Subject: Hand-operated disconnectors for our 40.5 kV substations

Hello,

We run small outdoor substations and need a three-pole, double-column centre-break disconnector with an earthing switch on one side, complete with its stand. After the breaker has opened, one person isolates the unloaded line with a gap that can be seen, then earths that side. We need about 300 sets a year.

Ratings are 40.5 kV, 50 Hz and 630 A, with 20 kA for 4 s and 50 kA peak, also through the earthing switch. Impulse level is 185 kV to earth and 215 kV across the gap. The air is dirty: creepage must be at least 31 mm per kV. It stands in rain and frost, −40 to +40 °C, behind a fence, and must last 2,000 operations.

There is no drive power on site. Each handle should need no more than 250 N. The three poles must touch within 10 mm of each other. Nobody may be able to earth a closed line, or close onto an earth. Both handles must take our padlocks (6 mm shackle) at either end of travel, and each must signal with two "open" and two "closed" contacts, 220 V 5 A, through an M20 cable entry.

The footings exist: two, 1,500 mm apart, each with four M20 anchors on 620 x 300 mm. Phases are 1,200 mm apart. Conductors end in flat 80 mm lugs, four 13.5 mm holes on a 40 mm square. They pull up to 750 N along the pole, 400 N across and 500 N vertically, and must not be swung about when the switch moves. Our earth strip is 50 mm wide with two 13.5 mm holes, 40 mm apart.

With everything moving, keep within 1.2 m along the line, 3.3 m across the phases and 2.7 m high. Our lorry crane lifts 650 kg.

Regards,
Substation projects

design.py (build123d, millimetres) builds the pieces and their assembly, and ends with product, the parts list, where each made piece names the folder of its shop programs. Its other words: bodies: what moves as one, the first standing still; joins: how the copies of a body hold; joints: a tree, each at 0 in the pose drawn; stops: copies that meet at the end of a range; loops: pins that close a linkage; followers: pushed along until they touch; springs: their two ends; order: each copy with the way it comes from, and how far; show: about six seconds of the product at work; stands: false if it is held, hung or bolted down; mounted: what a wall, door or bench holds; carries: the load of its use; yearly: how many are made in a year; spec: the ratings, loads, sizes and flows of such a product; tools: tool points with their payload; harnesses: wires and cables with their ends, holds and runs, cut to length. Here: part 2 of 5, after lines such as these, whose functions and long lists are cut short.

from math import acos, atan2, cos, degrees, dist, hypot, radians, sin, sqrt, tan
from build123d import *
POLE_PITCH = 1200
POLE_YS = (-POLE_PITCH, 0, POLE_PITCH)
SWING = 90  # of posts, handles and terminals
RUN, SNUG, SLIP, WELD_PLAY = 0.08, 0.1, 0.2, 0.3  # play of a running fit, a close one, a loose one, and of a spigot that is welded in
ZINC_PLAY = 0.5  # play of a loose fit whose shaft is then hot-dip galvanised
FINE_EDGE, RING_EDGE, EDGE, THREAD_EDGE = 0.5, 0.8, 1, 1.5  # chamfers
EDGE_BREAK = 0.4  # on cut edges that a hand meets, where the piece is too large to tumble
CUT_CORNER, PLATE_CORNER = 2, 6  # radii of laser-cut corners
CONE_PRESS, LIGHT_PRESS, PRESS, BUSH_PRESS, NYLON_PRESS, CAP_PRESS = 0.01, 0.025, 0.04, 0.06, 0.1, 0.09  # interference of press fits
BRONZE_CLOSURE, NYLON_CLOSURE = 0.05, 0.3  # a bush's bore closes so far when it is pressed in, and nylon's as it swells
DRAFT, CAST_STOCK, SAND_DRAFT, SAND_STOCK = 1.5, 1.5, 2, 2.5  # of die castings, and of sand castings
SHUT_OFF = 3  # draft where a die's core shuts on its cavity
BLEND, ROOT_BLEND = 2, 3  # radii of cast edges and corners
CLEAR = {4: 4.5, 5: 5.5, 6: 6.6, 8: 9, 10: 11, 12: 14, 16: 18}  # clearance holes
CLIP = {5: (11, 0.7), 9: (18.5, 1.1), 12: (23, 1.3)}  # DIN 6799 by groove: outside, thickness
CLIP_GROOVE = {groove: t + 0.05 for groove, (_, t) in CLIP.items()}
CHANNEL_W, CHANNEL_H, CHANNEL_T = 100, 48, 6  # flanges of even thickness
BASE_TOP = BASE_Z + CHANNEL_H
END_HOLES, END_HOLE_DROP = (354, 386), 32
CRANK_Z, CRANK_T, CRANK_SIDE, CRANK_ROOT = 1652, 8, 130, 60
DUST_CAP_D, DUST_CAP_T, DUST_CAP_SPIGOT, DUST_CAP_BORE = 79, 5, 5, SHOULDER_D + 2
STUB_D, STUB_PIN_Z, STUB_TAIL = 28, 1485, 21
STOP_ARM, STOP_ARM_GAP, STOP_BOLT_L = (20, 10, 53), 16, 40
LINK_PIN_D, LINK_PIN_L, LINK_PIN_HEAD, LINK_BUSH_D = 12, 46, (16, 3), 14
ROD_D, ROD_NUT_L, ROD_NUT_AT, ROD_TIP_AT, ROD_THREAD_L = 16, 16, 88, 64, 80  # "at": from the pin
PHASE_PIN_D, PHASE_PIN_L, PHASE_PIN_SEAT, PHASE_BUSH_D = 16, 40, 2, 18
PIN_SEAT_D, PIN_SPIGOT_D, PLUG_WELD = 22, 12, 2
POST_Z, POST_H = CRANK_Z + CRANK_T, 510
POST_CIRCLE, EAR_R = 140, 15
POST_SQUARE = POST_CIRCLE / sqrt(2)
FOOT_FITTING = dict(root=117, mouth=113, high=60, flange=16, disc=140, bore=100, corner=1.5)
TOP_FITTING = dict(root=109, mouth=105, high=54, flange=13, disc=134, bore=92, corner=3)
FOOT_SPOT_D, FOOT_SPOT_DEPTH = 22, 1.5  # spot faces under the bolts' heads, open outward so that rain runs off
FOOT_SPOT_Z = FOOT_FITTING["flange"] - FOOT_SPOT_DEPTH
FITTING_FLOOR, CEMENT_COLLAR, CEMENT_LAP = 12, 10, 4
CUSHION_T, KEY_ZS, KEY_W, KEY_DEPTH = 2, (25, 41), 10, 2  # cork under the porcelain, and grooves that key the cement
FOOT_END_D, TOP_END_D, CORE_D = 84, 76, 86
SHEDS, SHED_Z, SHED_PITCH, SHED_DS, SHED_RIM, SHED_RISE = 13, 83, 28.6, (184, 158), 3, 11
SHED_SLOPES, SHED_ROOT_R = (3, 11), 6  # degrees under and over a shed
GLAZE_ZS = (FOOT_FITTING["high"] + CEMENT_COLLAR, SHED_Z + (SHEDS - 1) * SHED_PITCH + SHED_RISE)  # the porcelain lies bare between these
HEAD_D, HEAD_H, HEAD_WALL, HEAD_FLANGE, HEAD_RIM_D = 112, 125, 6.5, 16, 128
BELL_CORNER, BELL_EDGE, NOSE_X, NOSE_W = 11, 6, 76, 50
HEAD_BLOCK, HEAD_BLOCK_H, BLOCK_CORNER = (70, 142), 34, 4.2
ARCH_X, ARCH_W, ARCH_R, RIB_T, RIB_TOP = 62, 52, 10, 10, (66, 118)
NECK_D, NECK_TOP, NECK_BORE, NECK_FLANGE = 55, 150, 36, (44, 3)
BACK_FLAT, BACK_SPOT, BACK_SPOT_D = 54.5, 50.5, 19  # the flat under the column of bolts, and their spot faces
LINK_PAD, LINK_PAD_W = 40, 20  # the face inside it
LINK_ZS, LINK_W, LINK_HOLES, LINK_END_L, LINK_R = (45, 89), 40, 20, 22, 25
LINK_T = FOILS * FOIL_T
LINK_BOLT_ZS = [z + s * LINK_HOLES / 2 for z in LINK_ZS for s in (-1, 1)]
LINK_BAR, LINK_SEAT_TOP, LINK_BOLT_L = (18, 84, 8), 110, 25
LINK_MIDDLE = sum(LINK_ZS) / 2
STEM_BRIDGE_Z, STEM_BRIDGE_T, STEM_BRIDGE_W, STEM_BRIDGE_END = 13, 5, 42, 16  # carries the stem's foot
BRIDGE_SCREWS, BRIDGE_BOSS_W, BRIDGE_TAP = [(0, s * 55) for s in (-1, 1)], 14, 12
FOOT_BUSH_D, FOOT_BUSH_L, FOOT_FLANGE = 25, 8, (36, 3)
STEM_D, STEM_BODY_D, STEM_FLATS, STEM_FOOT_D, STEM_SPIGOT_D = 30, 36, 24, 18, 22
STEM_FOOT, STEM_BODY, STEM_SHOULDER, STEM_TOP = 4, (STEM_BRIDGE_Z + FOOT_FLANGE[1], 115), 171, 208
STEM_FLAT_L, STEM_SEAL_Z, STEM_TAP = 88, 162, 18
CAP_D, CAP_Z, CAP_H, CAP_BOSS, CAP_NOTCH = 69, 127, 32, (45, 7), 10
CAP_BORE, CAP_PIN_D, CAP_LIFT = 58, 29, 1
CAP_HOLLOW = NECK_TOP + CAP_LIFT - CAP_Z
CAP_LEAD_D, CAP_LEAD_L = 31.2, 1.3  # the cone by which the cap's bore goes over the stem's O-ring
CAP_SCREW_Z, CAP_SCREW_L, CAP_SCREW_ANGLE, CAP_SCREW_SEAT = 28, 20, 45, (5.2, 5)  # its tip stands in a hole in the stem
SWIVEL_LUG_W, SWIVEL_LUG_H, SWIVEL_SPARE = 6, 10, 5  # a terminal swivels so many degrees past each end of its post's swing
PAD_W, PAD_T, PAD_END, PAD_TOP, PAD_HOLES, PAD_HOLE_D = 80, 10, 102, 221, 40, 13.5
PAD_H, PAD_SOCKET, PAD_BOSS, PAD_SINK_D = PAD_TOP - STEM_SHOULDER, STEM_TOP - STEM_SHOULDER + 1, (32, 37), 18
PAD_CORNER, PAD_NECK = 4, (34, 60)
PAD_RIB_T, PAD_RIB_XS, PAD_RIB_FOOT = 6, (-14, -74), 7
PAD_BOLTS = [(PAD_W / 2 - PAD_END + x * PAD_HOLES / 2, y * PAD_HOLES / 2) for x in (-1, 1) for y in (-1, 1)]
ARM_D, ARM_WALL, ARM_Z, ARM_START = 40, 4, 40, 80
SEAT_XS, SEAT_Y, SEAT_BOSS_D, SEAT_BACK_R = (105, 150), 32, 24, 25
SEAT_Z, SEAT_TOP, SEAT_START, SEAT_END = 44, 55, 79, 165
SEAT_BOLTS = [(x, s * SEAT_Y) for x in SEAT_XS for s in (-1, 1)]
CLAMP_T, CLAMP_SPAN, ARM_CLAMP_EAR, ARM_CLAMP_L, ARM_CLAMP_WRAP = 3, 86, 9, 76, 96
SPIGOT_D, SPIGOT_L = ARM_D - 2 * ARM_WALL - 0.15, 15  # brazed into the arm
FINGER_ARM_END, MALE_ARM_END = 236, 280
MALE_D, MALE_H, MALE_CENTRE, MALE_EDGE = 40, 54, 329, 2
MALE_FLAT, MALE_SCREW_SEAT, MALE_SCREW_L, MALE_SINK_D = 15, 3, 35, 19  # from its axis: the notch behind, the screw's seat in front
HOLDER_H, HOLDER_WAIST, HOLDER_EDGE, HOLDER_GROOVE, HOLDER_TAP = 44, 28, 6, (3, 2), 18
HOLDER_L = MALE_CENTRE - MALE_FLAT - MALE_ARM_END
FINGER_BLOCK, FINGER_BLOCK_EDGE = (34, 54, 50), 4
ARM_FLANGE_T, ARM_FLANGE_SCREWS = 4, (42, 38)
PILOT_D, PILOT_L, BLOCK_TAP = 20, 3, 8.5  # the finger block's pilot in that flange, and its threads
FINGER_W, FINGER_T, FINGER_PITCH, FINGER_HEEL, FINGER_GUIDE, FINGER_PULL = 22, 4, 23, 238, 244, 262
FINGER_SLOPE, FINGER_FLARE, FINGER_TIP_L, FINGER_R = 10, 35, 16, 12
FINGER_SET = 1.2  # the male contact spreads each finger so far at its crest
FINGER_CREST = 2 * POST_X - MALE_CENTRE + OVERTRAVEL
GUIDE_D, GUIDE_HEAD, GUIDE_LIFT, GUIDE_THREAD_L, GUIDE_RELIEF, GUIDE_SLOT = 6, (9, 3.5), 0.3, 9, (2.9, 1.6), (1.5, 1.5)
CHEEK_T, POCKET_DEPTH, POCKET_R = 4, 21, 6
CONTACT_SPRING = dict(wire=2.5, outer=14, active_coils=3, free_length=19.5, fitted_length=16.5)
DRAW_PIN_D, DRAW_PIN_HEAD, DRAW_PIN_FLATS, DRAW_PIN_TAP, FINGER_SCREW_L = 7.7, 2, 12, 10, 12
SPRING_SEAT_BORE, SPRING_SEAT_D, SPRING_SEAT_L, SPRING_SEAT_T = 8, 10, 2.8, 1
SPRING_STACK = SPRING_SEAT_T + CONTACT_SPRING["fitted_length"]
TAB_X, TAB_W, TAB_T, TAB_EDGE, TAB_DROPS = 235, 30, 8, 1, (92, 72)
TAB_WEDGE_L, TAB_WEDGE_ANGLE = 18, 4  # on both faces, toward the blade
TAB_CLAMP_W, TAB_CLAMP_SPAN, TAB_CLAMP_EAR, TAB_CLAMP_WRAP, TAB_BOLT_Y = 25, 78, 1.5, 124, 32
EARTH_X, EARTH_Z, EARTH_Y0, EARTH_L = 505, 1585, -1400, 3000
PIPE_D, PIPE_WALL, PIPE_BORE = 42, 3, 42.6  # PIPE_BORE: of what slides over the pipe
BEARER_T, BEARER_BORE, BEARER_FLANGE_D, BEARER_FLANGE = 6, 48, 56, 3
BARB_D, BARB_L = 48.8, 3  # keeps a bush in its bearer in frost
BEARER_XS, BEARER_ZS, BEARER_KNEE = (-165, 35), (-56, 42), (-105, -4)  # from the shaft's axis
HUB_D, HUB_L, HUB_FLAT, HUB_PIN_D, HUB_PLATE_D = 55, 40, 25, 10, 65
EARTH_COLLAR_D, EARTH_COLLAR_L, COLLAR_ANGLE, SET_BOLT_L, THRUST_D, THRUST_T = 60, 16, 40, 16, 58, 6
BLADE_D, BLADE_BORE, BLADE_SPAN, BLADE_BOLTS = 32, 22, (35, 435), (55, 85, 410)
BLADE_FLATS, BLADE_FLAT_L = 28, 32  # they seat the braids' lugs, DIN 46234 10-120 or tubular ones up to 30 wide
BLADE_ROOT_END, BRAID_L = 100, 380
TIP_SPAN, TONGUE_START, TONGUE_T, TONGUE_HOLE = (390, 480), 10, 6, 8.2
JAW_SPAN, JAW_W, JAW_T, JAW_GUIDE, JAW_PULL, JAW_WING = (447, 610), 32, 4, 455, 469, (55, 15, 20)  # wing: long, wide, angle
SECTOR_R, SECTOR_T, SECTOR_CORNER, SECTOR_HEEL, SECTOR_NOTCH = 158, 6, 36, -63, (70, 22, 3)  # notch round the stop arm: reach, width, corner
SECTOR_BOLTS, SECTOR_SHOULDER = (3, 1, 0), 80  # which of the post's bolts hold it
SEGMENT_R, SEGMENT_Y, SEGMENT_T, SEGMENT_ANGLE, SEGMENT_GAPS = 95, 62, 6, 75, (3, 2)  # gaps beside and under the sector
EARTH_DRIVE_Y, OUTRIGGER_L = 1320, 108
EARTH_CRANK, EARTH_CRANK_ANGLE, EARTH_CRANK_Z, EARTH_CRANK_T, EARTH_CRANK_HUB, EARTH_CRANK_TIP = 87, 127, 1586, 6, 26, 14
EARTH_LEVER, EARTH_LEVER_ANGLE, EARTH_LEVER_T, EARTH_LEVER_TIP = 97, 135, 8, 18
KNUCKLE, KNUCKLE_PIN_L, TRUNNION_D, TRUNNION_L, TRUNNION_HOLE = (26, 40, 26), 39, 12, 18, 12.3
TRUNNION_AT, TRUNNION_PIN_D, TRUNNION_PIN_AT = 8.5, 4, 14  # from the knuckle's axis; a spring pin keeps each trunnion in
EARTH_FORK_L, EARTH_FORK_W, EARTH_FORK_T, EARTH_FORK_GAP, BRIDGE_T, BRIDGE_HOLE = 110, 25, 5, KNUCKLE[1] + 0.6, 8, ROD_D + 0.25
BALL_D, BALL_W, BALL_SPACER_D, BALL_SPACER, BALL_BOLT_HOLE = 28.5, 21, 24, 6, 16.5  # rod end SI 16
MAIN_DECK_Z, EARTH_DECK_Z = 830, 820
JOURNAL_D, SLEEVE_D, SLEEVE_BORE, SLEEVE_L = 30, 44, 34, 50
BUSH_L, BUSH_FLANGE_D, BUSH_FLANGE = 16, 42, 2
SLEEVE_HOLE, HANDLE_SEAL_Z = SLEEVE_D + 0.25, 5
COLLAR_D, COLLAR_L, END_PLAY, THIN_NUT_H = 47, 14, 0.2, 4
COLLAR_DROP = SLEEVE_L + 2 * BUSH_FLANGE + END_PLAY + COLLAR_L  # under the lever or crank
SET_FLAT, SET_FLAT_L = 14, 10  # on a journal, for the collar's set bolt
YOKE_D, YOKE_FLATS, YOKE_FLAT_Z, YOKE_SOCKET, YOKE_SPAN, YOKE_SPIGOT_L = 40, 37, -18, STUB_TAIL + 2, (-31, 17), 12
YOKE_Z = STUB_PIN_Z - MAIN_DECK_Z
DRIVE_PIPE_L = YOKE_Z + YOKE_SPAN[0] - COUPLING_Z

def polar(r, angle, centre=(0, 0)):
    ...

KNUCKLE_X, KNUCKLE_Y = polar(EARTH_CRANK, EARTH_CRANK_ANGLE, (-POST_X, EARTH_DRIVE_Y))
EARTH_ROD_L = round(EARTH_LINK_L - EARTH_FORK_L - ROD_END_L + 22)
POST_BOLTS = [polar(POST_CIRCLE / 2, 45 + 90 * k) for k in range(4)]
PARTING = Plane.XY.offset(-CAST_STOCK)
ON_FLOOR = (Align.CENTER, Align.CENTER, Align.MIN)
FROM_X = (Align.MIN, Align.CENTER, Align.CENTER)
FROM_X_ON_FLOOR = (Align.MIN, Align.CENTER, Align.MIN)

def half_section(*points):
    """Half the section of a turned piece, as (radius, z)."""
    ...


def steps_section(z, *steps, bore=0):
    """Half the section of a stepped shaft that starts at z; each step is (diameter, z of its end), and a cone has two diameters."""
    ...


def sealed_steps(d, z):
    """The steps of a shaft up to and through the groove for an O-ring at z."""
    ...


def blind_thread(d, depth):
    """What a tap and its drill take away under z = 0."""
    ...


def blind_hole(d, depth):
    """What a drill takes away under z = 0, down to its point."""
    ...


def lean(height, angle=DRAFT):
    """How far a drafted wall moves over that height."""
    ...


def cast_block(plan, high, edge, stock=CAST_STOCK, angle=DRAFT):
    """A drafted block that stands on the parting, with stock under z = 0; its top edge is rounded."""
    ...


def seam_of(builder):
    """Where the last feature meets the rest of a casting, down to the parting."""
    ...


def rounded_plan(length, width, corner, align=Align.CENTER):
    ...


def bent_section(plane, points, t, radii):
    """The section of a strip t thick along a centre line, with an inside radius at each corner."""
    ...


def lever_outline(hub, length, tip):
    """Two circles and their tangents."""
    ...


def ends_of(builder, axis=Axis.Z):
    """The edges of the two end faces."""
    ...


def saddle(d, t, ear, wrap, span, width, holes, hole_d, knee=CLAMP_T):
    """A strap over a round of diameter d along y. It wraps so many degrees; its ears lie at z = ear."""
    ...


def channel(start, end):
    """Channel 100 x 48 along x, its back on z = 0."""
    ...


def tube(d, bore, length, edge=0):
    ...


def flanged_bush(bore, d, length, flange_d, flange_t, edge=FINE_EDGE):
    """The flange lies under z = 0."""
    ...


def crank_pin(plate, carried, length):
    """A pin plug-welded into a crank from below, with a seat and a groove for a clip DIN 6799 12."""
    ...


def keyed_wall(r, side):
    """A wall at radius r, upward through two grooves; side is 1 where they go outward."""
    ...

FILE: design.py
def make_porcelain():
    end = FITTING_FLOOR + CUSHION_T
    core, (low, high) = CORE_D / 2, GLAZE_ZS
    with BuildPart() as p:
        with BuildSketch(Plane.XZ) as section:
            with BuildLine():
                last = (core, low)
                Polyline((0, end), (FOOT_END_D / 2, end), *keyed_wall(FOOT_END_D / 2, -1), (FOOT_END_D / 2, low), last)
                for k in range(SHEDS):
                    z, rim = SHED_Z + k * SHED_PITCH, SHED_DS[k % 2] / 2 - SHED_RIM
                    under, over = polar(SHED_RIM, -90 - SHED_SLOPES[0], (rim, z)), polar(SHED_RIM, 90 - SHED_SLOPES[1], (rim, z))
                    Polyline(last, (core, z - 1), under)
                    ThreePointArc(under, (rim + SHED_RIM, z), over)
                    last = (core, z + SHED_RISE)
                    Line(over, last)
                keys = [(r, POST_H - z) for r, z in reversed(keyed_wall(TOP_END_D / 2, -1))]
                Polyline(last, (TOP_END_D / 2, high), *keys, (TOP_END_D / 2, POST_H - end), (0, POST_H - end), (0, end))
            make_face()
            fillet([v for v in section.vertices() if abs(v.X - core) < 0.01 and low + 1 < v.Y < high - 1], SHED_ROOT_R)
        revolve(axis=Axis.Z)
    return p.part


def eared_flange(disc):
    with BuildSketch() as outline:
        Circle(disc / 2)
        with Locations(*POST_BOLTS):
            Circle(EAR_R)
        fillet([v for v in outline.vertices() if abs(hypot(v.X, v.Y) - disc / 2) < 0.01 and abs(v.Y) > 1], 2 * BLEND)
    return outline.sketch


def fitting_body(root, mouth, high, flange, disc, corner, **_):
    """The outside of a fitting as cast, with stock under z = 0."""
    with BuildPart() as p:
        revolve(half_section((0, 0), (root / 2, 0), (root / 2, flange), (mouth / 2, high), (0, high)), Axis.Z)
        fillet(p.edges().group_by(Axis.Z)[-1], ROOT_BLEND)
        add(cast_block(eared_flange(disc), flange, BLEND, SAND_STOCK, SAND_DRAFT))
        ledge = p.faces().filter_by(Plane.XY).sort_by(Axis.Z)[1]
        fillet(ledge.inner_wires()[0].edges(), corner)
    return p.part


def fitting_socket(high, bore, **_):
    """The room that the core leaves."""
    with BuildPart() as p:
        revolve(half_section((0, FITTING_FLOOR), (bore / 2, FITTING_FLOOR), *keyed_wall(bore / 2, 1), (bore / 2, high), (0, high)), Axis.Z)
        fillet(p.edges().group_by(Axis.Z)[0], 2 * BLEND)
    return p.part


def end_fitting(**sizes):
    """A cast cup; z = 0 is its machined face, with four holes for M12 on a circle of 140."""
    with BuildPart() as p:
        add(fitting_body(**sizes))
        add(fitting_socket(**sizes), mode=Mode.SUBTRACT)
        split(bisect_by=Plane.XY)
        with Locations(*POST_BOLTS):
            Hole(CLEAR[12] / 2)
    return p.part


def foot_spots():
    """Each runs from its bolt out over the rim of the ear."""
    with BuildSketch(Plane.XY.offset(FOOT_SPOT_Z)) as spots:
        with PolarLocations(POST_CIRCLE / 2, len(POST_BOLTS), 45):
            Circle(FOOT_SPOT_D / 2)
            Rectangle(EAR_R, FOOT_SPOT_D, align=(Align.MIN, Align.CENTER))
    return spots.sketch


def make_foot_fitting():
    with BuildPart() as p:
        add(end_fitting(**FOOT_FITTING))
        extrude(foot_spots(), FOOT_SPOT_DEPTH + FOOT_FITTING["corner"], dir=(0, 0, 1), mode=Mode.SUBTRACT)
    return p.part


def make_top_fitting():
    return end_fitting(**TOP_FITTING)


def make_cushion():
    return tube(TOP_END_D, 0, CUSHION_T)


def cement(end, fitting, top):
    """Keyed into both walls; outside the fitting's mouth it is struck off at a slope, to shed rain."""
    seat, mouth, collar = FITTING_FLOOR + CUSHION_T, fitting["high"], end / 2 + CEMENT_LAP
    with BuildPart() as p:
        add(fitting_socket(**fitting))
        revolve(half_section((0, mouth), (fitting["bore"] / 2, mouth), (collar, mouth + CEMENT_LAP), (collar, top), (0, top)), Axis.Z)
        revolve(half_section((0, seat), (end / 2, seat), *keyed_wall(end / 2, -1), (end / 2, top), (0, top)), Axis.Z, mode=Mode.SUBTRACT)
        Cylinder(TOP_END_D / 2, seat, align=ON_FLOOR, mode=Mode.SUBTRACT)
    return p.part


def make_foot_cement():
    return cement(FOOT_END_D, FOOT_FITTING, GLAZE_ZS[0])


def make_top_cement():
    return cement(TOP_END_D, TOP_FITTING, POST_H - GLAZE_ZS[1])


# ======== Head

def bell_plan():
    """Round, with a nose toward the arm and a flat under the column of bolts."""
    with BuildSketch() as plan:
        Circle(HEAD_D / 2)
        Rectangle(NOSE_X, NOSE_W, align=(Align.MIN, Align.CENTER))
        split(bisect_by=Plane.YZ.offset(-BACK_FLAT))
        fillet(plan.vertices(), BELL_CORNER)
    return plan.sketch


def head_flange_plan():
    """Four ears, tied along the sides, and a rim round the back."""
    with BuildSketch() as plan:
        Circle(HEAD_RIM_D / 2)
        split(bisect_by=Plane.YZ, keep=Keep.BOTTOM)
        for angle in (45, 135):
            Rectangle(POST_CIRCLE, 2 * EAR_R, rotation=angle)
        with GridLocations(0, POST_SQUARE, 1, 2):
            SlotCenterToCenter(POST_SQUARE, 2 * EAR_R)
        fillet([v for v in plan.vertices() if abs(hypot(v.X, v.Y) - HEAD_RIM_D / 2) < 0.01], 2 * BLEND)
        Rectangle(POST_SQUARE, POST_SQUARE)
    return plan.sketch


def ledge_plan():
    """The arm's seat with its four bosses, on the parting."""
    side = SEAT_Y + lean(SEAT_TOP)
    with BuildSketch() as plan:
        Rectangle(SEAT_END + SEAT_BOSS_D, 2 * side, align=(Align.MIN, Align.CENTER))
        with Locations(*SEAT_BOLTS):
            Circle(SEAT_BOSS_D / 2 + side - SEAT_Y)
        fillet(plan.vertices().filter_by_position(Axis.X, 1, SEAT_END), 2 * BLEND)
    return plan.sketch


def arm_seat():
    """A ledge with a half-round back and a rib; solid down to the parting until the core hollows it."""
    crown, length = ARM_Z + SEAT_BACK_R, SEAT_END + SEAT_BOSS_D
    with BuildPart() as p:
        add(cast_block(ledge_plan(), SEAT_TOP, BLEND))
        with BuildSketch(Plane.YZ) as back:
            with Locations((0, ARM_Z)):
                Circle(SEAT_BACK_R)
            with Locations((0, SEAT_TOP)):
                Trapezoid(RIB_T, HEAD_H - SEAT_TOP, 90 - DRAFT, align=(Align.CENTER, Align.MIN))
            fillet(back.vertices().filter_by_position(Axis.Y, SEAT_TOP, crown), BLEND)
        extrude(amount=length)
        with BuildSketch(Plane.XZ):
            Polygon((RIB_TOP[0] / 2, -CAST_STOCK), (SEAT_END + lean(SEAT_Z), -CAST_STOCK), (SEAT_END - lean(crown - SEAT_Z), crown),
                    RIB_TOP, (RIB_TOP[0] / 2, RIB_TOP[1]), align=None)
        extrude(amount=length, both=True, mode=Mode.INTERSECT)
        fillet([p.edges().sort_by_distance((SEAT_XS[0], s * ARM_D / 2, SEAT_TOP))[0] for s in (-1, 1)], BLEND)
    return p.part


def housing_body():
    """The outside of the terminal housing as cast, with stock under z = 0."""
    with BuildPart() as p:
        add(cast_block(bell_plan(), HEAD_H, BELL_EDGE))
        add(arm_seat())
        fillet(seam_of(p), ROOT_BLEND)
        add(cast_block(rounded_plan(*HEAD_BLOCK, BLOCK_CORNER), HEAD_BLOCK_H, ROOT_BLEND))
        fillet(seam_of(p), ROOT_BLEND)
        add(cast_block(head_flange_plan(), HEAD_FLANGE, BLEND))
        fillet(seam_of(p), BLEND)
        # Neck, and the lug that limits the terminal's swivel; its flanks lean like those of the rain cap's notch
        with BuildSketch(Plane.XY.offset(HEAD_H)):
            Circle(NECK_D / 2)
        extrude(amount=NECK_TOP - HEAD_H, taper=DRAFT)
        with BuildSketch(Plane.XY.offset(HEAD_H)):
            RectangleRounded(CAP_D / 2, SWIVEL_LUG_W, BLEND / 2, align=(Align.MAX, Align.CENTER))
        extrude(amount=SWIVEL_LUG_H, taper=SHUT_OFF)
        fillet(p.faces().filter_by_position(Axis.Z, HEAD_H - 0.01, HEAD_H + 0.01)[0].inner_wires()[0].edges(), BLEND)
    return p.part


def bell_room_plan():
    """The pad for the links stands out from the back wall."""
    r = HEAD_D / 2 - HEAD_WALL
    with BuildSketch() as plan:
        Circle(r)
        Rectangle(NOSE_X - HEAD_WALL, NOSE_W - 2 * HEAD_WALL, align=(Align.MIN, Align.CENTER))
        fillet(plan.vertices().group_by(Axis.X)[0], BELL_CORNER)
        fillet(plan.vertices().group_by(Axis.X)[-1], BELL_EDGE)
        with Locations((CAST_STOCK - LINK_PAD, 0)):
            Rectangle(r, LINK_PAD_W, align=(Align.MAX, Align.CENTER), mode=Mode.SUBTRACT)
        fillet(plan.vertices().group_by(Axis.X)[0], BELL_EDGE)
        fillet(plan.vertices().sort_by_distance((0, 0))[:2], BLEND / 2)
    return plan.sketch


def block_room():
    """The hollow of both side blocks, less the bosses that the stem's bridge is screwed to."""
    with BuildPart() as boss:
        with BuildSketch(Plane.XY.offset(STEM_BRIDGE_Z - CAST_STOCK)):
            with Locations((BRIDGE_SCREWS[1][1] - BRIDGE_BOSS_W / 2, 0)):
                SlotOverall(HEAD_BLOCK[0], BRIDGE_BOSS_W, align=(Align.MIN, Align.CENTER))
        extrude(amount=HEAD_BLOCK_H)
        draft(boss.faces().filter_by(Plane.XY, reverse=True), Plane.XY.offset(STEM_BRIDGE_Z), -DRAFT)
        fillet(boss.edges().group_by(Axis.Z)[0], BLEND / 2)
    with BuildPart() as p:
        add(cast_block(rounded_plan(*(side - 2 * HEAD_WALL for side in HEAD_BLOCK), BLOCK_CORNER), HEAD_BLOCK_H - HEAD_WALL, ROOT_BLEND))
        with PolarLocations(0, 2, 90):
            add(boss.part, mode=Mode.SUBTRACT)
        fillet(seam_of(p), BLEND)
    return p.part


def seat_room():
    """All that lies under the arm's seat, and the seat's hollow with stock for boring."""
    slant = lean(SEAT_Z + CAST_STOCK, SHUT_OFF)
    end, narrow, wide, r = SEAT_END + SEAT_BOSS_D, SEAT_Y + BLEND + slant, SEAT_Y + SEAT_BOSS_D, ARM_D / 2 - CAST_STOCK
    with BuildPart() as hollow:
        with BuildSketch(Plane.XY.offset(ARM_Z)) as section:
            Polygon((NOSE_X - BLEND, 0), (end, 0), (end, r), (NOSE_X + BLEND / 2, r), align=None)
            fillet(section.vertices().sort_by_distance((NOSE_X, r))[0], BLEND)
        revolve(axis=Axis((0, 0, ARM_Z), (1, 0, 0)))
    with BuildPart() as p:
        with BuildSketch(Plane.XZ) as arch:
            Polygon((ARCH_X, -CAST_STOCK), (end, -CAST_STOCK), (end, SEAT_Z), (ARCH_X + slant, SEAT_Z), align=None)
            fillet(arch.vertices().sort_by_distance((ARCH_X, SEAT_Z))[0], ARCH_R)
        extrude(amount=wide, both=True)
        add(hollow.part)
        with BuildSketch(PARTING):
            Polygon((0, -narrow), (NOSE_X, -narrow), (SEAT_XS[0], -wide), (end, -wide), (end, wide), (SEAT_XS[0], wide), (NOSE_X, narrow), (0, narrow), align=None)
        extrude(amount=HEAD_H, taper=SHUT_OFF, mode=Mode.INTERSECT)
    return p.part


def housing_room():
    """What the die's core forms: the room for stem and links, open through the arch, and a pin for the neck's bore."""
    roof, pin = HEAD_H - HEAD_WALL, NECK_BORE / 2 - CAST_STOCK
    with BuildPart() as p:
        add(cast_block(bell_room_plan(), roof, BLEND))
        add(block_room())
        add(cast_block(rounded_plan(SEAT_XS[0], ARCH_W, BLOCK_CORNER, Align.MIN), SEAT_Z, BLEND))
        add(seat_room())
        with Locations((0, 0, roof)):
            Cone(pin, pin - lean(NECK_TOP - roof), NECK_TOP - roof, align=ON_FLOOR)
    return p.part


def make_terminal_housing():
    with BuildPart() as p:
        add(housing_body())
        add(housing_room(), mode=Mode.SUBTRACT)
        # From below: the foot, the bosses for the stem's bridge, and the pad for the links up to a shoulder that sets their height
        split(bisect_by=Plane.XY)
        with BuildSketch():
            SlotCenterToCenter(dist(*BRIDGE_SCREWS), STEM_BRIDGE_END + BLEND, rotation=90)
        extrude(amount=STEM_BRIDGE_Z, mode=Mode.SUBTRACT)
        with Locations(*[Location((*xy, STEM_BRIDGE_Z), (180, 0, 0)) for xy in BRIDGE_SCREWS]):
            add(blind_thread(6, BRIDGE_TAP), mode=Mode.SUBTRACT)
        with Locations((-LINK_PAD, 0)):
            Box(LINK_PAD, LINK_PAD_W + 2 * BELL_EDGE, LINK_SEAT_TOP, align=FROM_X_ON_FLOOR, mode=Mode.SUBTRACT)
        with Locations(*POST_BOLTS):
            Hole(CLEAR[12] / 2)
        with Locations(*SEAT_BOLTS):
            Hole(CLEAR[10] / 2)
        # The neck, the arm's seat, and the column of bolts
        Hole(NECK_BORE / 2)
        with Locations(Plane.YZ.offset(SEAT_START) * Pos(0, ARM_Z)):
            Cylinder(ARM_D / 2, SEAT_END, align=ON_FLOOR, mode=Mode.SUBTRACT)
        with Locations(*[Location((-BACK_SPOT, 0, z), (0, -90, 0)) for z in LINK_BOLT_ZS]):
            Cylinder(BACK_SPOT_D / 2, HEAD_WALL, align=ON_FLOOR, mode=Mode.SUBTRACT)
            Hole(CLEAR[8] / 2, BACK_FLAT - LINK_PAD)
    return p.part


def make_stem_bridge():
    """It spans the bell's mouth, so that a head is built and tested before it meets its insulator."""
    hub, tip, reach = STEM_BRIDGE_W / 2, STEM_BRIDGE_END / 2, BRIDGE_SCREWS[1][1]
    with BuildPart() as p:
        with BuildSketch():
            with PolarLocations(0, 2, 90):
                add(lever_outline(hub, reach, tip))
        extrude(amount=STEM_BRIDGE_T)
        Hole(FOOT_BUSH_D / 2)
        with Locations(*BRIDGE_SCREWS):
            Hole(CLEAR[6] / 2)
    return p.part


def make_neck_bush():
    return flanged_bush(STEM_D + NYLON_CLOSURE, NECK_BORE + NYLON_PRESS, NECK_TOP - HEAD_H + HEAD_WALL, *NECK_FLANGE)


def make_foot_bush():
    return flanged_bush(STEM_FOOT_D + NYLON_CLOSURE, FOOT_BUSH_D + NYLON_PRESS, FOOT_BUSH_L, *FOOT_FLANGE)


def make_terminal_stem():
    neck = STEM_D - SLIP
    with BuildPart() as p:
        revolve(steps_section(STEM_FOOT, (STEM_FOOT_D - SLIP, STEM_BODY[0]), (STEM_BODY_D, STEM_BODY[1]), *sealed_steps(neck, STEM_SEAL_Z),
                              (neck, STEM_SHOULDER), (STEM_SPIGOT_D + PRESS, STEM_TOP)), Axis.Z)
        chamfer([*ends_of(p), p.edges().sort_by_distance((-neck / 2, 0, STEM_SHOULDER))[0]], EDGE)
        # Two flats, so that the links wind either way, tapped M8 through
        with Locations(*[(0, s * (STEM_FLATS + STEM_BODY_D) / 2, LINK_MIDDLE) for s in (-1, 1)]):
            Box(STEM_BODY_D, STEM_BODY_D, STEM_FLAT_L, mode=Mode.SUBTRACT)
        with Locations(*[(0, 0, z) for z in LINK_BOLT_ZS]):
            Cylinder(8 / 2, STEM_BODY_D, rotation=(90, 0, 0), mode=Mode.SUBTRACT)
        for angle in (CAP_SCREW_ANGLE, CAP_SCREW_ANGLE - SWING):  # for the rain cap's screw in a left head and a right one
            with Locations(Rot(0, 0, angle) * Location((neck / 2, 0, CAP_Z + CAP_SCREW_Z), (0, 90, 0))):
                add(blind_hole(*CAP_SCREW_SEAT), mode=Mode.SUBTRACT)
        with Locations((0, 0, STEM_TOP)):
            add(blind_thread(8, STEM_TAP), mode=Mode.SUBTRACT)
    return p.part


def make_flexible_link():
    """It winds round the stem; its ends are press-welded, and bolted to the bell and to the stem."""
    wall, flat, end = LINK_T / 2 - LINK_PAD, -(STEM_FLATS + LINK_T) / 2, LINK_END_L / 2
    with BuildPart() as p:
        with BuildSketch():
            with BuildLine():
                first, second = CenterArc((wall + LINK_R, flat + LINK_R), LINK_R, 180, -90), CenterArc((end, flat + LINK_R), LINK_R, 90, -180)
                Line((wall, -end), first @ 0)
                Line(first @ 1, second @ 0)
                Line(second @ 1, (-end, flat))
            trace(line_width=LINK_T)
        extrude(amount=LINK_W / 2, both=True)
        for z in (-LINK_HOLES / 2, LINK_HOLES / 2):
            with Locations(Location((wall, 0, z), (0, 90, 0)), Location((0, flat, z), (90, 0, 0))):
                Cylinder(CLEAR[8] / 2, 2 * LINK_T, mode=Mode.SUBTRACT)
    return p.part


def make_link_bar():
    with BuildPart() as p:
        Box(*LINK_BAR, align=ON_FLOOR)
        with Locations(*[(0, z - LINK_MIDDLE) for z in LINK_BOLT_ZS]):
            Hole(8 / 2)  # tapped M8
    return p.part


def cap_room():
    """What the die's core forms: the hollow over the neck, a pin for the bore, and a quarter of the skirt left out for the housing's lug."""
    under, top, flank = CAP_HOLLOW, CAP_H + CAP_BOSS[1], SWIVEL_LUG_W / 2 - lean(CAP_Z - HEAD_H, SHUT_OFF)
    with BuildPart() as p:
        Cone(CAP_BORE / 2, CAP_BORE / 2 - lean(under), under, align=ON_FLOOR)
        fillet(p.edges().group_by(Axis.Z)[-1], BLEND)
        Cone(CAP_PIN_D / 2, CAP_PIN_D / 2 - lean(top), top, align=ON_FLOOR)
        for angle in (-SWIVEL_SPARE, SWIVEL_SPARE):
            with BuildSketch():
                with Locations(Rot(0, 0, angle) * Pos(flank, flank)):
                    Rectangle(CAP_BORE, CAP_BORE, align=(Align.MAX, Align.MAX))
            extrude(amount=CAP_NOTCH, taper=SHUT_OFF)
    return p.part


def cap_body():
    r, boss, top = CAP_D / 2, CAP_BOSS[0] / 2, CAP_H + CAP_BOSS[1]
    with BuildPart() as p:
        revolve(half_section((0, 0), (r + lean(CAP_H / 2), 0), (r - lean(CAP_H / 2), CAP_H), (boss, CAP_H), (boss - lean(CAP_BOSS[1]), top), (0, top)), Axis.Z)
        fillet(p.edges().filter_by(GeomType.CIRCLE).filter_by_position(Axis.Z, 1, top + 1), BLEND)
    return p.part


def make_rain_cap():
    with BuildPart() as p:
        add(cap_body())
        add(cap_room(), mode=Mode.SUBTRACT)
        Hole(STEM_D / 2)
        with Locations((0, 0, CAP_HOLLOW)):
            Cone(CAP_LEAD_D / 2, STEM_D / 2, CAP_LEAD_L, align=ON_FLOOR, mode=Mode.SUBTRACT)
        with Locations(Location((0, 0, CAP_SCREW_Z), (0, 0, CAP_SCREW_ANGLE))):  # tapped M5 for the set screw
            Cylinder(5 / 2, CAP_D, rotation=(0, 90, 0), align=ON_FLOOR, mode=Mode.SUBTRACT)
    return p.part


def pad_body():
    """Boss, palm and rib as cast, with stock on both ends; z = 0 is the stem's shoulder."""
    top, under, (narrow, wide) = PAD_H + CAST_STOCK, PAD_H - PAD_T, (w / 2 for w in PAD_NECK)
    with BuildPart() as p:
        revolve(half_section((0, -CAST_STOCK), (PAD_BOSS[0] / 2, -CAST_STOCK), (PAD_BOSS[1] / 2, top), (0, top)), Axis.Z)
        with BuildSketch(-Plane.XY.offset(top)):
            with Locations((PAD_W / 2 - PAD_END, 0)):
                RectangleRounded(PAD_W, PAD_W, PAD_CORNER)
            Polygon((0, -narrow), (0, narrow), (PAD_W - PAD_END, wide), (PAD_W - PAD_END, -wide), align=None)
        extrude(amount=top - under, taper=DRAFT)
        with BuildPart():
            with BuildSketch(-Plane.XY.offset(under)):
                Rectangle(PAD_END, PAD_RIB_T, align=(Align.MAX, Align.CENTER))
            extrude(amount=under, taper=DRAFT)
            with BuildSketch(Plane.XZ):
                Polygon((PAD_RIB_XS[0], PAD_RIB_FOOT), *((x, under) for x in PAD_RIB_XS), align=None)
            extrude(amount=PAD_T, both=True, mode=Mode.INTERSECT)
        fillet([edge for edge in p.edges() if sum(edge in face.edges() for face in p.faces()) == 2 and edge.is_interior], BLEND)
    return p.part


def make_terminal_pad():
    """The palm is a bar end 80: four holes 13.5, 20 and 60 from the end, 40 across."""
    with BuildPart() as p:
        add(pad_body())
        Box(3 * PAD_END, 2 * PAD_W, PAD_H, align=ON_FLOOR, mode=Mode.INTERSECT)
        with Locations(*PAD_BOLTS):
            Hole(PAD_HOLE_D / 2)
        # Socket for the stem, and a countersunk screw ISO 10642 M8 from above
        Cylinder(STEM_SPIGOT_D / 2, PAD_SOCKET, align=ON_FLOOR, mode=Mode.SUBTRACT)
        with Locations((0, 0, PAD_H)):
            CounterSinkHole(CLEAR[8] / 2, PAD_SINK_D / 2, counter_sink_angle=90)
    return p.part


def make_arm_clamp():
    holes = [(s * SEAT_Y, x - sum(SEAT_XS) / 2) for x in SEAT_XS for s in (-1, 1)]
    return saddle(ARM_D, CLAMP_T, ARM_CLAMP_EAR, ARM_CLAMP_WRAP, CLAMP_SPAN, ARM_CLAMP_L, holes, CLEAR[10])


# ======== Arms and contacts

def make_finger_arm():
    return tube(ARM_D, ARM_D - 2 * ARM_WALL, FINGER_ARM_END - ARM_FLANGE_T - ARM_START)


def make_male_arm():
    return tube(ARM_D, ARM_D - 2 * ARM_WALL, MALE_ARM_END - ARM_START)


def arm_spigot():
    with BuildSketch(Plane.YZ) as spigot:
        Circle(SPIGOT_D / 2)
    return spigot.sketch


def arm_flange_outline():
    with BuildSketch(Plane.YZ) as outline:
        RectangleRounded(*FINGER_BLOCK[1:], FINGER_BLOCK_EDGE)
    return outline.sketch


def make_arm_flange():
    """Brazed into the finger arm, which ends at x = 0; a screw in each corner holds the finger block."""
    with BuildPart() as p:
        extrude(arm_flange_outline(), ARM_FLANGE_T)
        extrude(arm_spigot(), -SPIGOT_L)
        with Locations(Plane.YZ):
            Hole(PILOT_D / 2)
            with GridLocations(*ARM_FLANGE_SCREWS, 2, 2):
                Hole(CLEAR[5] / 2)
    return p.part


def finger_holes(side, x):
    return [(x - FINGER_ARM_END, side * FINGER_BLOCK[1] / 2, s * FINGER_PITCH / 2) for s in (-1, 1)]


def spring_pocket():
    """Open toward the block's front, between two cheeks."""
    with BuildSketch() as outline:
        with Locations((FINGER_BLOCK[0] - POCKET_DEPTH, 0)):
            Rectangle(POCKET_DEPTH, FINGER_BLOCK[1] - 2 * CHEEK_T, align=(Align.MIN, Align.CENTER))
        fillet(outline.vertices().group_by(Axis.X)[0], POCKET_R)
    return outline.sketch


def make_finger_block():
    with BuildPart() as p:
        Box(*FINGER_BLOCK, align=FROM_X)
        fillet(p.edges().filter_by(Axis.Y).group_by(Axis.X)[-1], FINGER_BLOCK_EDGE)
        with BuildSketch(Plane.YZ):
            Circle((PILOT_D - SNUG) / 2)
        extrude(amount=-PILOT_L)
        with Locations(*[Location((0, y, z), (0, -90, 0)) for y, z in corners(ARM_FLANGE_SCREWS)]):
            add(blind_thread(5, BLOCK_TAP), mode=Mode.SUBTRACT)
        extrude(spring_pocket(), FINGER_BLOCK[2], both=True, mode=Mode.SUBTRACT)
        for side in (-1, 1):
            with Locations(*[Location(at, (-90 * side, 0, 0)) for at in finger_holes(side, FINGER_GUIDE)]):
                add(blind_thread(4, GUIDE_THREAD_L + 2), mode=Mode.SUBTRACT)
            with Locations(*finger_holes(side, FINGER_PULL)):
                Cylinder(SPRING_SEAT_D / 2, 3 * CHEEK_T, rotation=(90, 0, 0), mode=Mode.SUBTRACT)
    return p.part

def make_contact_finger():
    """It lies on the block with z = 0, and rocks on its heel at x = 0, where the current enters."""
    drop, middle = (FINGER_BLOCK[1] - MALE_D) / 2 + FINGER_SET, FINGER_T / 2
    centre = (FINGER_CREST - FINGER_HEEL, FINGER_R + FINGER_T - drop)
    knee = polar((FINGER_R + middle) / cos(radians(FINGER_FLARE + FINGER_SLOPE) / 2), (FINGER_FLARE - FINGER_SLOPE) / 2 - 90, centre)
    crank = (knee[0] - (middle - knee[1]) / tan(radians(FINGER_SLOPE)), middle)
    with BuildPart() as p:
        extrude(bent_section(Plane.XZ, [(0, middle), crank, knee, polar(FINGER_TIP_L, FINGER_FLARE, knee)], FINGER_T, (FINGER_R,) * 2), FINGER_W / 2, both=True)
        for x, d in ((FINGER_GUIDE, GUIDE_D + SLIP), (FINGER_PULL, CLEAR[5])):
            with Locations((x - FINGER_HEEL, 0)):
                Hole(d / 2)
    return p.part


def finger_guide_blank():
    """A shoulder screw M4; z = 0 is the shoulder."""
    under = FINGER_T + GUIDE_LIFT
    with BuildPart() as p:
        revolve(steps_section(-GUIDE_THREAD_L, (4, -GUIDE_RELIEF[1]), (GUIDE_RELIEF[0], 0), (GUIDE_D, under), (GUIDE_HEAD[0], under + GUIDE_HEAD[1])), Axis.Z)
        chamfer(ends_of(p), FINE_EDGE)
    return p.part


def make_finger_guide():
    with BuildPart() as p:
        add(finger_guide_blank())
        with Locations((0, 0, FINGER_T + GUIDE_LIFT + GUIDE_HEAD[1] - GUIDE_SLOT[1])):
            Box(GUIDE_HEAD[0], *GUIDE_SLOT, align=ON_FLOOR, mode=Mode.SUBTRACT)
    return p.part


def draw_pin(passed):
    """Screwed under z = 0 to a finger or jaw; it passes so much metal, and its head, with flats for a spanner, bears on the spring."""
    length = passed + SPRING_STACK
    with BuildPart() as p:
        revolve(steps_section(-length - DRAW_PIN_HEAD, (CONTACT_SPRING["outer"], -length), (DRAW_PIN_D, 0)), Axis.Z)
        chamfer(p.edges().group_by(Axis.Z)[0], FINE_EDGE)
        with Locations((0, 0, -length)), GridLocations(2 * DRAW_PIN_FLATS, 0, 2, 1):
            Box(DRAW_PIN_FLATS, DRAW_PIN_FLATS, 2 * DRAW_PIN_HEAD, mode=Mode.SUBTRACT)
        add(blind_thread(5, DRAW_PIN_TAP), mode=Mode.SUBTRACT)
    return p.part


def make_finger_draw_pin():
    return draw_pin(CHEEK_T)


def make_spring_seat():
    """Keeps the current out of the spring."""
    return flanged_bush(SPRING_SEAT_BORE, SPRING_SEAT_D + BUSH_PRESS, SPRING_SEAT_L, CONTACT_SPRING["outer"], SPRING_SEAT_T, 0.3)


def make_contact_spring():
    return tube(CONTACT_SPRING["outer"], CONTACT_SPRING["outer"] - 2 * CONTACT_SPRING["wire"], CONTACT_SPRING["fitted_length"])


def holder_outline(inset=0):
    """Waisted, to clear the fingers' tips as the arms part."""
    root, waist = ARM_D / 2 - inset, HOLDER_WAIST / 2 - inset
    with BuildSketch() as outline:
        Polygon((0, -root), (HOLDER_L, -waist), (HOLDER_L, waist), (0, root), align=None)
    return outline.sketch


def make_contact_holder():
    with BuildPart() as p:
        extrude(holder_outline(), HOLDER_H / 2, both=True)
        fillet(ends_of(p).filter_by(Axis.Y, reverse=True), HOLDER_EDGE)
        with BuildSketch():
            add(holder_outline())
            add(holder_outline(HOLDER_GROOVE[1]), mode=Mode.SUBTRACT)
        extrude(amount=HOLDER_GROOVE[0] / 2, both=True, mode=Mode.SUBTRACT)
        extrude(arm_spigot(), -SPIGOT_L)
        with Locations(Plane.YZ.offset(HOLDER_L)):
            add(blind_thread(10, HOLDER_TAP), mode=Mode.SUBTRACT)
    return p.part


def male_blank():
    return Pos(0, 0, -MALE_H / 2) * tube(MALE_D, 0, MALE_H, MALE_EDGE)


def make_male_contact():
    """An upright round that rolls between the fingers. It is keyed over its holder, and comes off by one screw."""
    with BuildPart() as p:
        add(male_blank())
        with Locations((-MALE_FLAT, 0)):
            Box(MALE_D, MALE_D, HOLDER_H + SLIP, align=(Align.MAX, Align.CENTER, Align.CENTER), mode=Mode.SUBTRACT)
        with Locations(Plane.YZ.offset(MALE_D / 2)):
            CounterBoreHole(CLEAR[10] / 2, MALE_SINK_D / 2, MALE_D / 2 - MALE_SCREW_SEAT)
    return p.part


def make_tab_clamp():
    return saddle(ARM_D, CLAMP_T, TAB_CLAMP_EAR, TAB_CLAMP_WRAP, TAB_CLAMP_SPAN, TAB_CLAMP_W, [(s * TAB_BOLT_Y, 0) for s in (-1, 1)], CLEAR[6])


def tab_wedge(side):
    """The plane of the wedge on the tab's upper or lower face."""
    across, along = polar(1, TAB_WEDGE_ANGLE)
    return Plane((TAB_W / 2 - TAB_WEDGE_L, 0, side * TAB_T / 2), z_dir=(along, 0, side * across))


def make_earth_tab():
    """The fixed earthing contact; the origin lies on the arm's axis. Its slim wedge spreads the jaws with a hand's force."""
    with BuildPart() as p:
        with BuildSketch():
            Polygon((-TAB_W / 2, -TAB_DROPS[0]), (TAB_W / 2, -TAB_DROPS[1]), (TAB_W / 2, 0), (-TAB_W / 2, 0), align=None)
            Circle(ARM_D / 2 + CLAMP_T, mode=Mode.SUBTRACT)
        extrude(amount=TAB_T / 2, both=True)
        chamfer(p.edges().filter_by(Axis.Y).group_by(Axis.X)[0], TAB_EDGE)
        for side in (-1, 1):
            split(bisect_by=tab_wedge(side), keep=Keep.BOTTOM)
    return p.part


# ======== Earthing switch

def hub_places():
    """y of the middle of each hub on the earthing shaft: three blades, the interlock segment, the lever."""
    return [*(y + TAB_X for y in POLE_YS), SEGMENT_Y + SEGMENT_T + HUB_L / 2, KNUCKLE_Y + BALL_W / 2 + BALL_SPACER - HUB_L / 2]


def make_earthing_shaft():
    with BuildPart() as p:
        add(tube(PIPE_D, PIPE_D - 2 * PIPE_WALL, EARTH_L, EDGE_BREAK))
        with Locations(*[(0, 0, EARTH_Y0 + EARTH_L - y) for y in hub_places()]):
            Cylinder(HUB_PIN_D / 2, PIPE_D, rotation=(90, 0, 0), mode=Mode.SUBTRACT)
    return p.part


def shaft_bearer(bore):
    """The origin lies on the earthing shaft's axis."""
    (tail, nose), (low, high) = BEARER_XS, BEARER_ZS
    with BuildPart() as p:
        with BuildSketch() as outline:
            Polygon((tail, low), (nose, low), (nose, high), BEARER_KNEE, (tail, BEARER_KNEE[1]), align=None)
            fillet(outline.vertices(), CUT_CORNER)
        extrude(amount=BEARER_T)
        Hole(bore / 2)
        with Locations(*[(x - EARTH_X, BASE_TOP - END_HOLE_DROP - EARTH_Z) for x in END_HOLES]):
            Hole(CLEAR[10] / 2)
    return p.part


def make_shaft_bearer():
    return shaft_bearer(BEARER_BORE)


def make_bearer_bush():
    with BuildPart() as p:
        revolve(steps_section(-BEARER_FLANGE, (BEARER_FLANGE_D, 0), (BEARER_BORE, BEARER_T + SLIP), (BARB_D, BEARER_T + BARB_L), bore=PIPE_BORE + NYLON_CLOSURE), Axis.Z)
        chamfer(ends_of(p), RING_EDGE)
    return p.part


def make_thrust_ring():
    return tube(THRUST_D, PIPE_BORE, THRUST_T, FINE_EDGE)


def set_collar(d, bore, length):
    with BuildPart() as p:
        add(tube(d, bore, length, RING_EDGE))
        with Locations((0, 0, length / 2)):  # tapped M8
            Cylinder(8 / 2, d, rotation=(0, 90, 0), align=ON_FLOOR, mode=Mode.SUBTRACT)
    return p.part


def make_pipe_collar():
    return set_collar(EARTH_COLLAR_D, PIPE_BORE, EARTH_COLLAR_L)


def make_hub():
    with BuildPart() as p:
        Cylinder(HUB_D / 2, HUB_L)
        Hole(PIPE_BORE / 2)
        chamfer(ends_of(p), RING_EDGE)
        with Locations((HUB_FLAT, 0)):
            Box(HUB_D, HUB_D, HUB_L, align=FROM_X, mode=Mode.SUBTRACT)
        Cylinder(HUB_PIN_D / 2, HUB_D, rotation=(90, 0, 0), mode=Mode.SUBTRACT)
    return p.part


def make_blade_root():
    with BuildPart() as p:
        add(tube(BLADE_BORE - ZINC_PLAY, 0, BLADE_ROOT_END - HUB_FLAT, EDGE))
        with Locations(*[(0, 0, r - HUB_FLAT) for r in BLADE_BOLTS[:2]]):
            Cylinder(CLEAR[10] / 2, BLADE_D, rotation=(90, 0, 0), mode=Mode.SUBTRACT)
    return p.part


def make_earthing_blade():
    with BuildPart() as p:
        add(tube(BLADE_D, BLADE_BORE, BLADE_SPAN[1] - BLADE_SPAN[0]))
        for r in BLADE_BOLTS:
            with Locations((0, 0, r - BLADE_SPAN[0])):
                Cylinder(CLEAR[10] / 2, BLADE_D, rotation=(90, 0, 0), mode=Mode.SUBTRACT)
                with GridLocations(0, BLADE_D, 1, 2):  # flats under head and nut
                    Box(BLADE_D, BLADE_D - BLADE_FLATS, BLADE_FLAT_L, mode=Mode.SUBTRACT)
    return p.part


def make_blade_tip():
    """z = 0 is the end of the blade's tube."""
    start, end = (r - BLADE_SPAN[1] for r in TIP_SPAN)
    with BuildPart() as p:
        revolve(steps_section(start, (BLADE_BORE - SLIP, 0), (BLADE_D, end)), Axis.Z)
        chamfer(ends_of(p), EDGE)
        with Locations(*[(0, s * (TONGUE_T + BLADE_D) / 2, TONGUE_START) for s in (-1, 1)]):
            Box(BLADE_D, BLADE_D, end, align=ON_FLOOR, mode=Mode.SUBTRACT)
        for r, d in ((BLADE_BOLTS[2], CLEAR[10]), (JAW_GUIDE, GUIDE_D), (JAW_PULL, TONGUE_HOLE)):
            with Locations((0, 0, r - BLADE_SPAN[1])):
                Cylinder(d / 2, BLADE_D, rotation=(90, 0, 0), mode=Mode.SUBTRACT)
    return p.part


def earthing_jaw(hole):
    """It lies on the tongue with z = 0, and rocks on its heel at x = 0. A flared wing on each side leads the tab in."""
    length, knee = JAW_SPAN[1] - JAW_SPAN[0], (JAW_W / 2 + JAW_T, JAW_T / 2)
    wing = polar(*JAW_WING[1:], knee)
    with BuildPart() as p:
        Box(length, JAW_W, JAW_T, align=FROM_X_ON_FLOOR)
        extrude(bent_section(Plane.YZ.offset(length), [(-wing[0], wing[1]), (-knee[0], knee[1]), knee, wing], JAW_T, (3 * JAW_T,) * 2), JAW_WING[0], dir=(-1, 0, 0))
        for r, d in ((JAW_GUIDE, GUIDE_D + SLIP), (JAW_PULL, hole)):
            with Locations((r - JAW_SPAN[0], 0)):
                Hole(d / 2)
    return p.part


def make_pulled_jaw():
    return earthing_jaw(CLEAR[5])


def make_pressed_jaw():
    return earthing_jaw(SPRING_SEAT_D)


def make_jaw_draw_pin():
    return draw_pin(TONGUE_T + JAW_T)


def make_jaw_guide():
    """Pressed through the tongue, whose middle is z = 0; its head and a clip DIN 6799 5 end the jaws' lift."""
    d, half = GUIDE_D + LIGHT_PRESS, TONGUE_T / 2 + JAW_T + GUIDE_LIFT
    with BuildPart() as p:
        revolve(steps_section(-half - 3, (d, -half - CLIP_GROOVE[5]), (5, -half), (d, half), (CLIP[5][0], half + 2)), Axis.Z)
        chamfer(ends_of(p), FINE_EDGE)
    return p.part


def make_interlock_sector():
    """Under the middle right crank: it covers the segment until the post is fully open."""
    inner, side, toe, (reach, width, corner) = SECTOR_CORNER, CRANK_SIDE / 2, SEGMENT_GAPS[0] - SEGMENT_Y, SECTOR_NOTCH
    with BuildPart() as p:
        with BuildSketch():
            Polygon((inner, SECTOR_HEEL), (2 * SECTOR_R, SECTOR_HEEL), (toe, 2 * SECTOR_R), (toe, SECTOR_SHOULDER), (-side, side), (-side, inner), (inner, inner), align=None)
            Circle(SECTOR_R, mode=Mode.INTERSECT)
            Circle(DUST_CAP_D / 2 + SEGMENT_GAPS[1], mode=Mode.SUBTRACT)
            with Locations((0, -STOP_ARM_GAP - STOP_ARM[1] / 2)):
                RectangleRounded(reach, width, corner, align=(Align.MIN, Align.CENTER), mode=Mode.SUBTRACT)
        extrude(amount=SECTOR_T)
        with Locations(*[POST_BOLTS[k] for k in SECTOR_BOLTS]):
            Hole(CLEAR[12] / 2)
    return p.part


def make_interlock_segment():
    """On the earthing shaft: once raised, it stands in the sector's way. Its leading edge lies along x."""
    with BuildPart() as p:
        with BuildSketch():
            Circle(SEGMENT_R)
            Polygon((0, 0), (2 * SEGMENT_R, 0), polar(2 * SEGMENT_R, SEGMENT_ANGLE), align=None, mode=Mode.INTERSECT)
            Circle(HUB_PLATE_D / 2)
        extrude(amount=SEGMENT_T)
        Hole(PIPE_BORE / 2)
    return p.part


def flat_lever(hub, length, tip, t, bore, hole):
    with BuildPart() as p:
        extrude(lever_outline(hub, length, tip), t)
        Hole(bore / 2)
        with Locations((length, 0)):
            Hole(hole / 2)
    return p.part


def make_earthing_lever():
    return flat_lever(HUB_PLATE_D / 2, EARTH_LEVER, EARTH_LEVER_TIP, EARTH_LEVER_T, PIPE_BORE, BALL_BOLT_HOLE)


def make_ball_spacer():
    return tube(BALL_SPACER_D, BALL_BOLT_HOLE, BALL_SPACER)


def make_outrigger():
    """The origin lies on the earthing drive's axis."""
    start = POLE_PITCH + CHANNEL_W / 2 - EARTH_DRIVE_Y
    with BuildPart() as p:
        add(channel(start, start + OUTRIGGER_L))
        Hole(SLEEVE_HOLE / 2)
    return p.part


def make_bearing_sleeve():
    return tube(SLEEVE_D, SLEEVE_BORE, SLEEVE_L, FINE_EDGE)


def make_shaft_bush():
    return flanged_bush(JOURNAL_D + BRONZE_CLOSURE, SLEEVE_BORE + BUSH_PRESS, BUSH_L, BUSH_FLANGE_D, BUSH_FLANGE)


def make_shaft_collar():
    return set_collar(COLLAR_D, JOURNAL_D, COLLAR_L)


def make_crank_shaft():
    """z = 0 is the crank's underside."""
    pin = EARTH_DECK_Z + YOKE_Z - EARTH_CRANK_Z
    with BuildPart() as p:
        revolve(steps_section(pin - STUB_TAIL, (STUB_D - SLIP, pin + YOKE_SPAN[1] + 1), (JOURNAL_D - RUN, EARTH_CRANK_T)), Axis.Z)
        chamfer(ends_of(p), EDGE)
        with Locations((SET_FLAT, 0, COLLAR_L / 2 - COLLAR_DROP)):
            Box(JOURNAL_D, JOURNAL_D, SET_FLAT_L, align=FROM_X, mode=Mode.SUBTRACT)
        with Locations((0, 0, pin)):
            Cylinder(LINK_PIN_D / 2, STUB_D, rotation=(90, 0, 0), mode=Mode.SUBTRACT)
    return p.part


def make_earthing_crank():
    return flat_lever(EARTH_CRANK_HUB, EARTH_CRANK, EARTH_CRANK_TIP, EARTH_CRANK_T, JOURNAL_D, PIN_SPIGOT_D)


def make_knuckle_pin():
    return crank_pin(EARTH_CRANK_T, KNUCKLE[2], KNUCKLE_PIN_L)


def make_knuckle():
    with BuildPart() as p:
        Box(*KNUCKLE)
        chamfer(p.edges().filter_by(Axis.Y), EDGE)
        Hole(PHASE_PIN_D / 2)
        Cylinder(TRUNNION_D / 2, KNUCKLE[1], rotation=(90, 0, 0), mode=Mode.SUBTRACT)
        with GridLocations(0, 2 * TRUNNION_PIN_AT, 1, 2):
            Hole(TRUNNION_PIN_D / 2)
    return p.part


def make_trunnion():
    with BuildPart() as p:
        add(tube(TRUNNION_D + LIGHT_PRESS, 0, TRUNNION_L, RING_EDGE))
        with Locations((0, 0, TRUNNION_PIN_AT - TRUNNION_AT)):
            Cylinder(TRUNNION_PIN_D / 2, 2 * TRUNNION_D, rotation=(90, 0, 0), mode=Mode.SUBTRACT)
    return p.part


def make_fork_cheek():
    with BuildPart() as p:
        with BuildSketch():
            with Locations((-EARTH_FORK_W / 2, 0)):
                RectangleRounded(EARTH_FORK_W / 2 + EARTH_FORK_L + BRIDGE_T, EARTH_FORK_W, CUT_CORNER, align=(Align.MIN, Align.CENTER))
        extrude(amount=EARTH_FORK_T)
        Hole(TRUNNION_HOLE / 2)
    return p.part


def make_fork_bridge():
    with BuildPart() as p:
        Box(EARTH_FORK_GAP, EARTH_FORK_W, BRIDGE_T, align=ON_FLOOR)
        Hole(BRIDGE_HOLE / 2)
    return p.part


def make_earthing_rod():
    return tube(ROD_D, 0, EARTH_ROD_L, THREAD_EDGE)


# ======== Drive pipes

def make_drive_pipe():
    return tube(PIPE_D, PIPE_D - 2 * PIPE_WALL, DRIVE_PIPE_L)
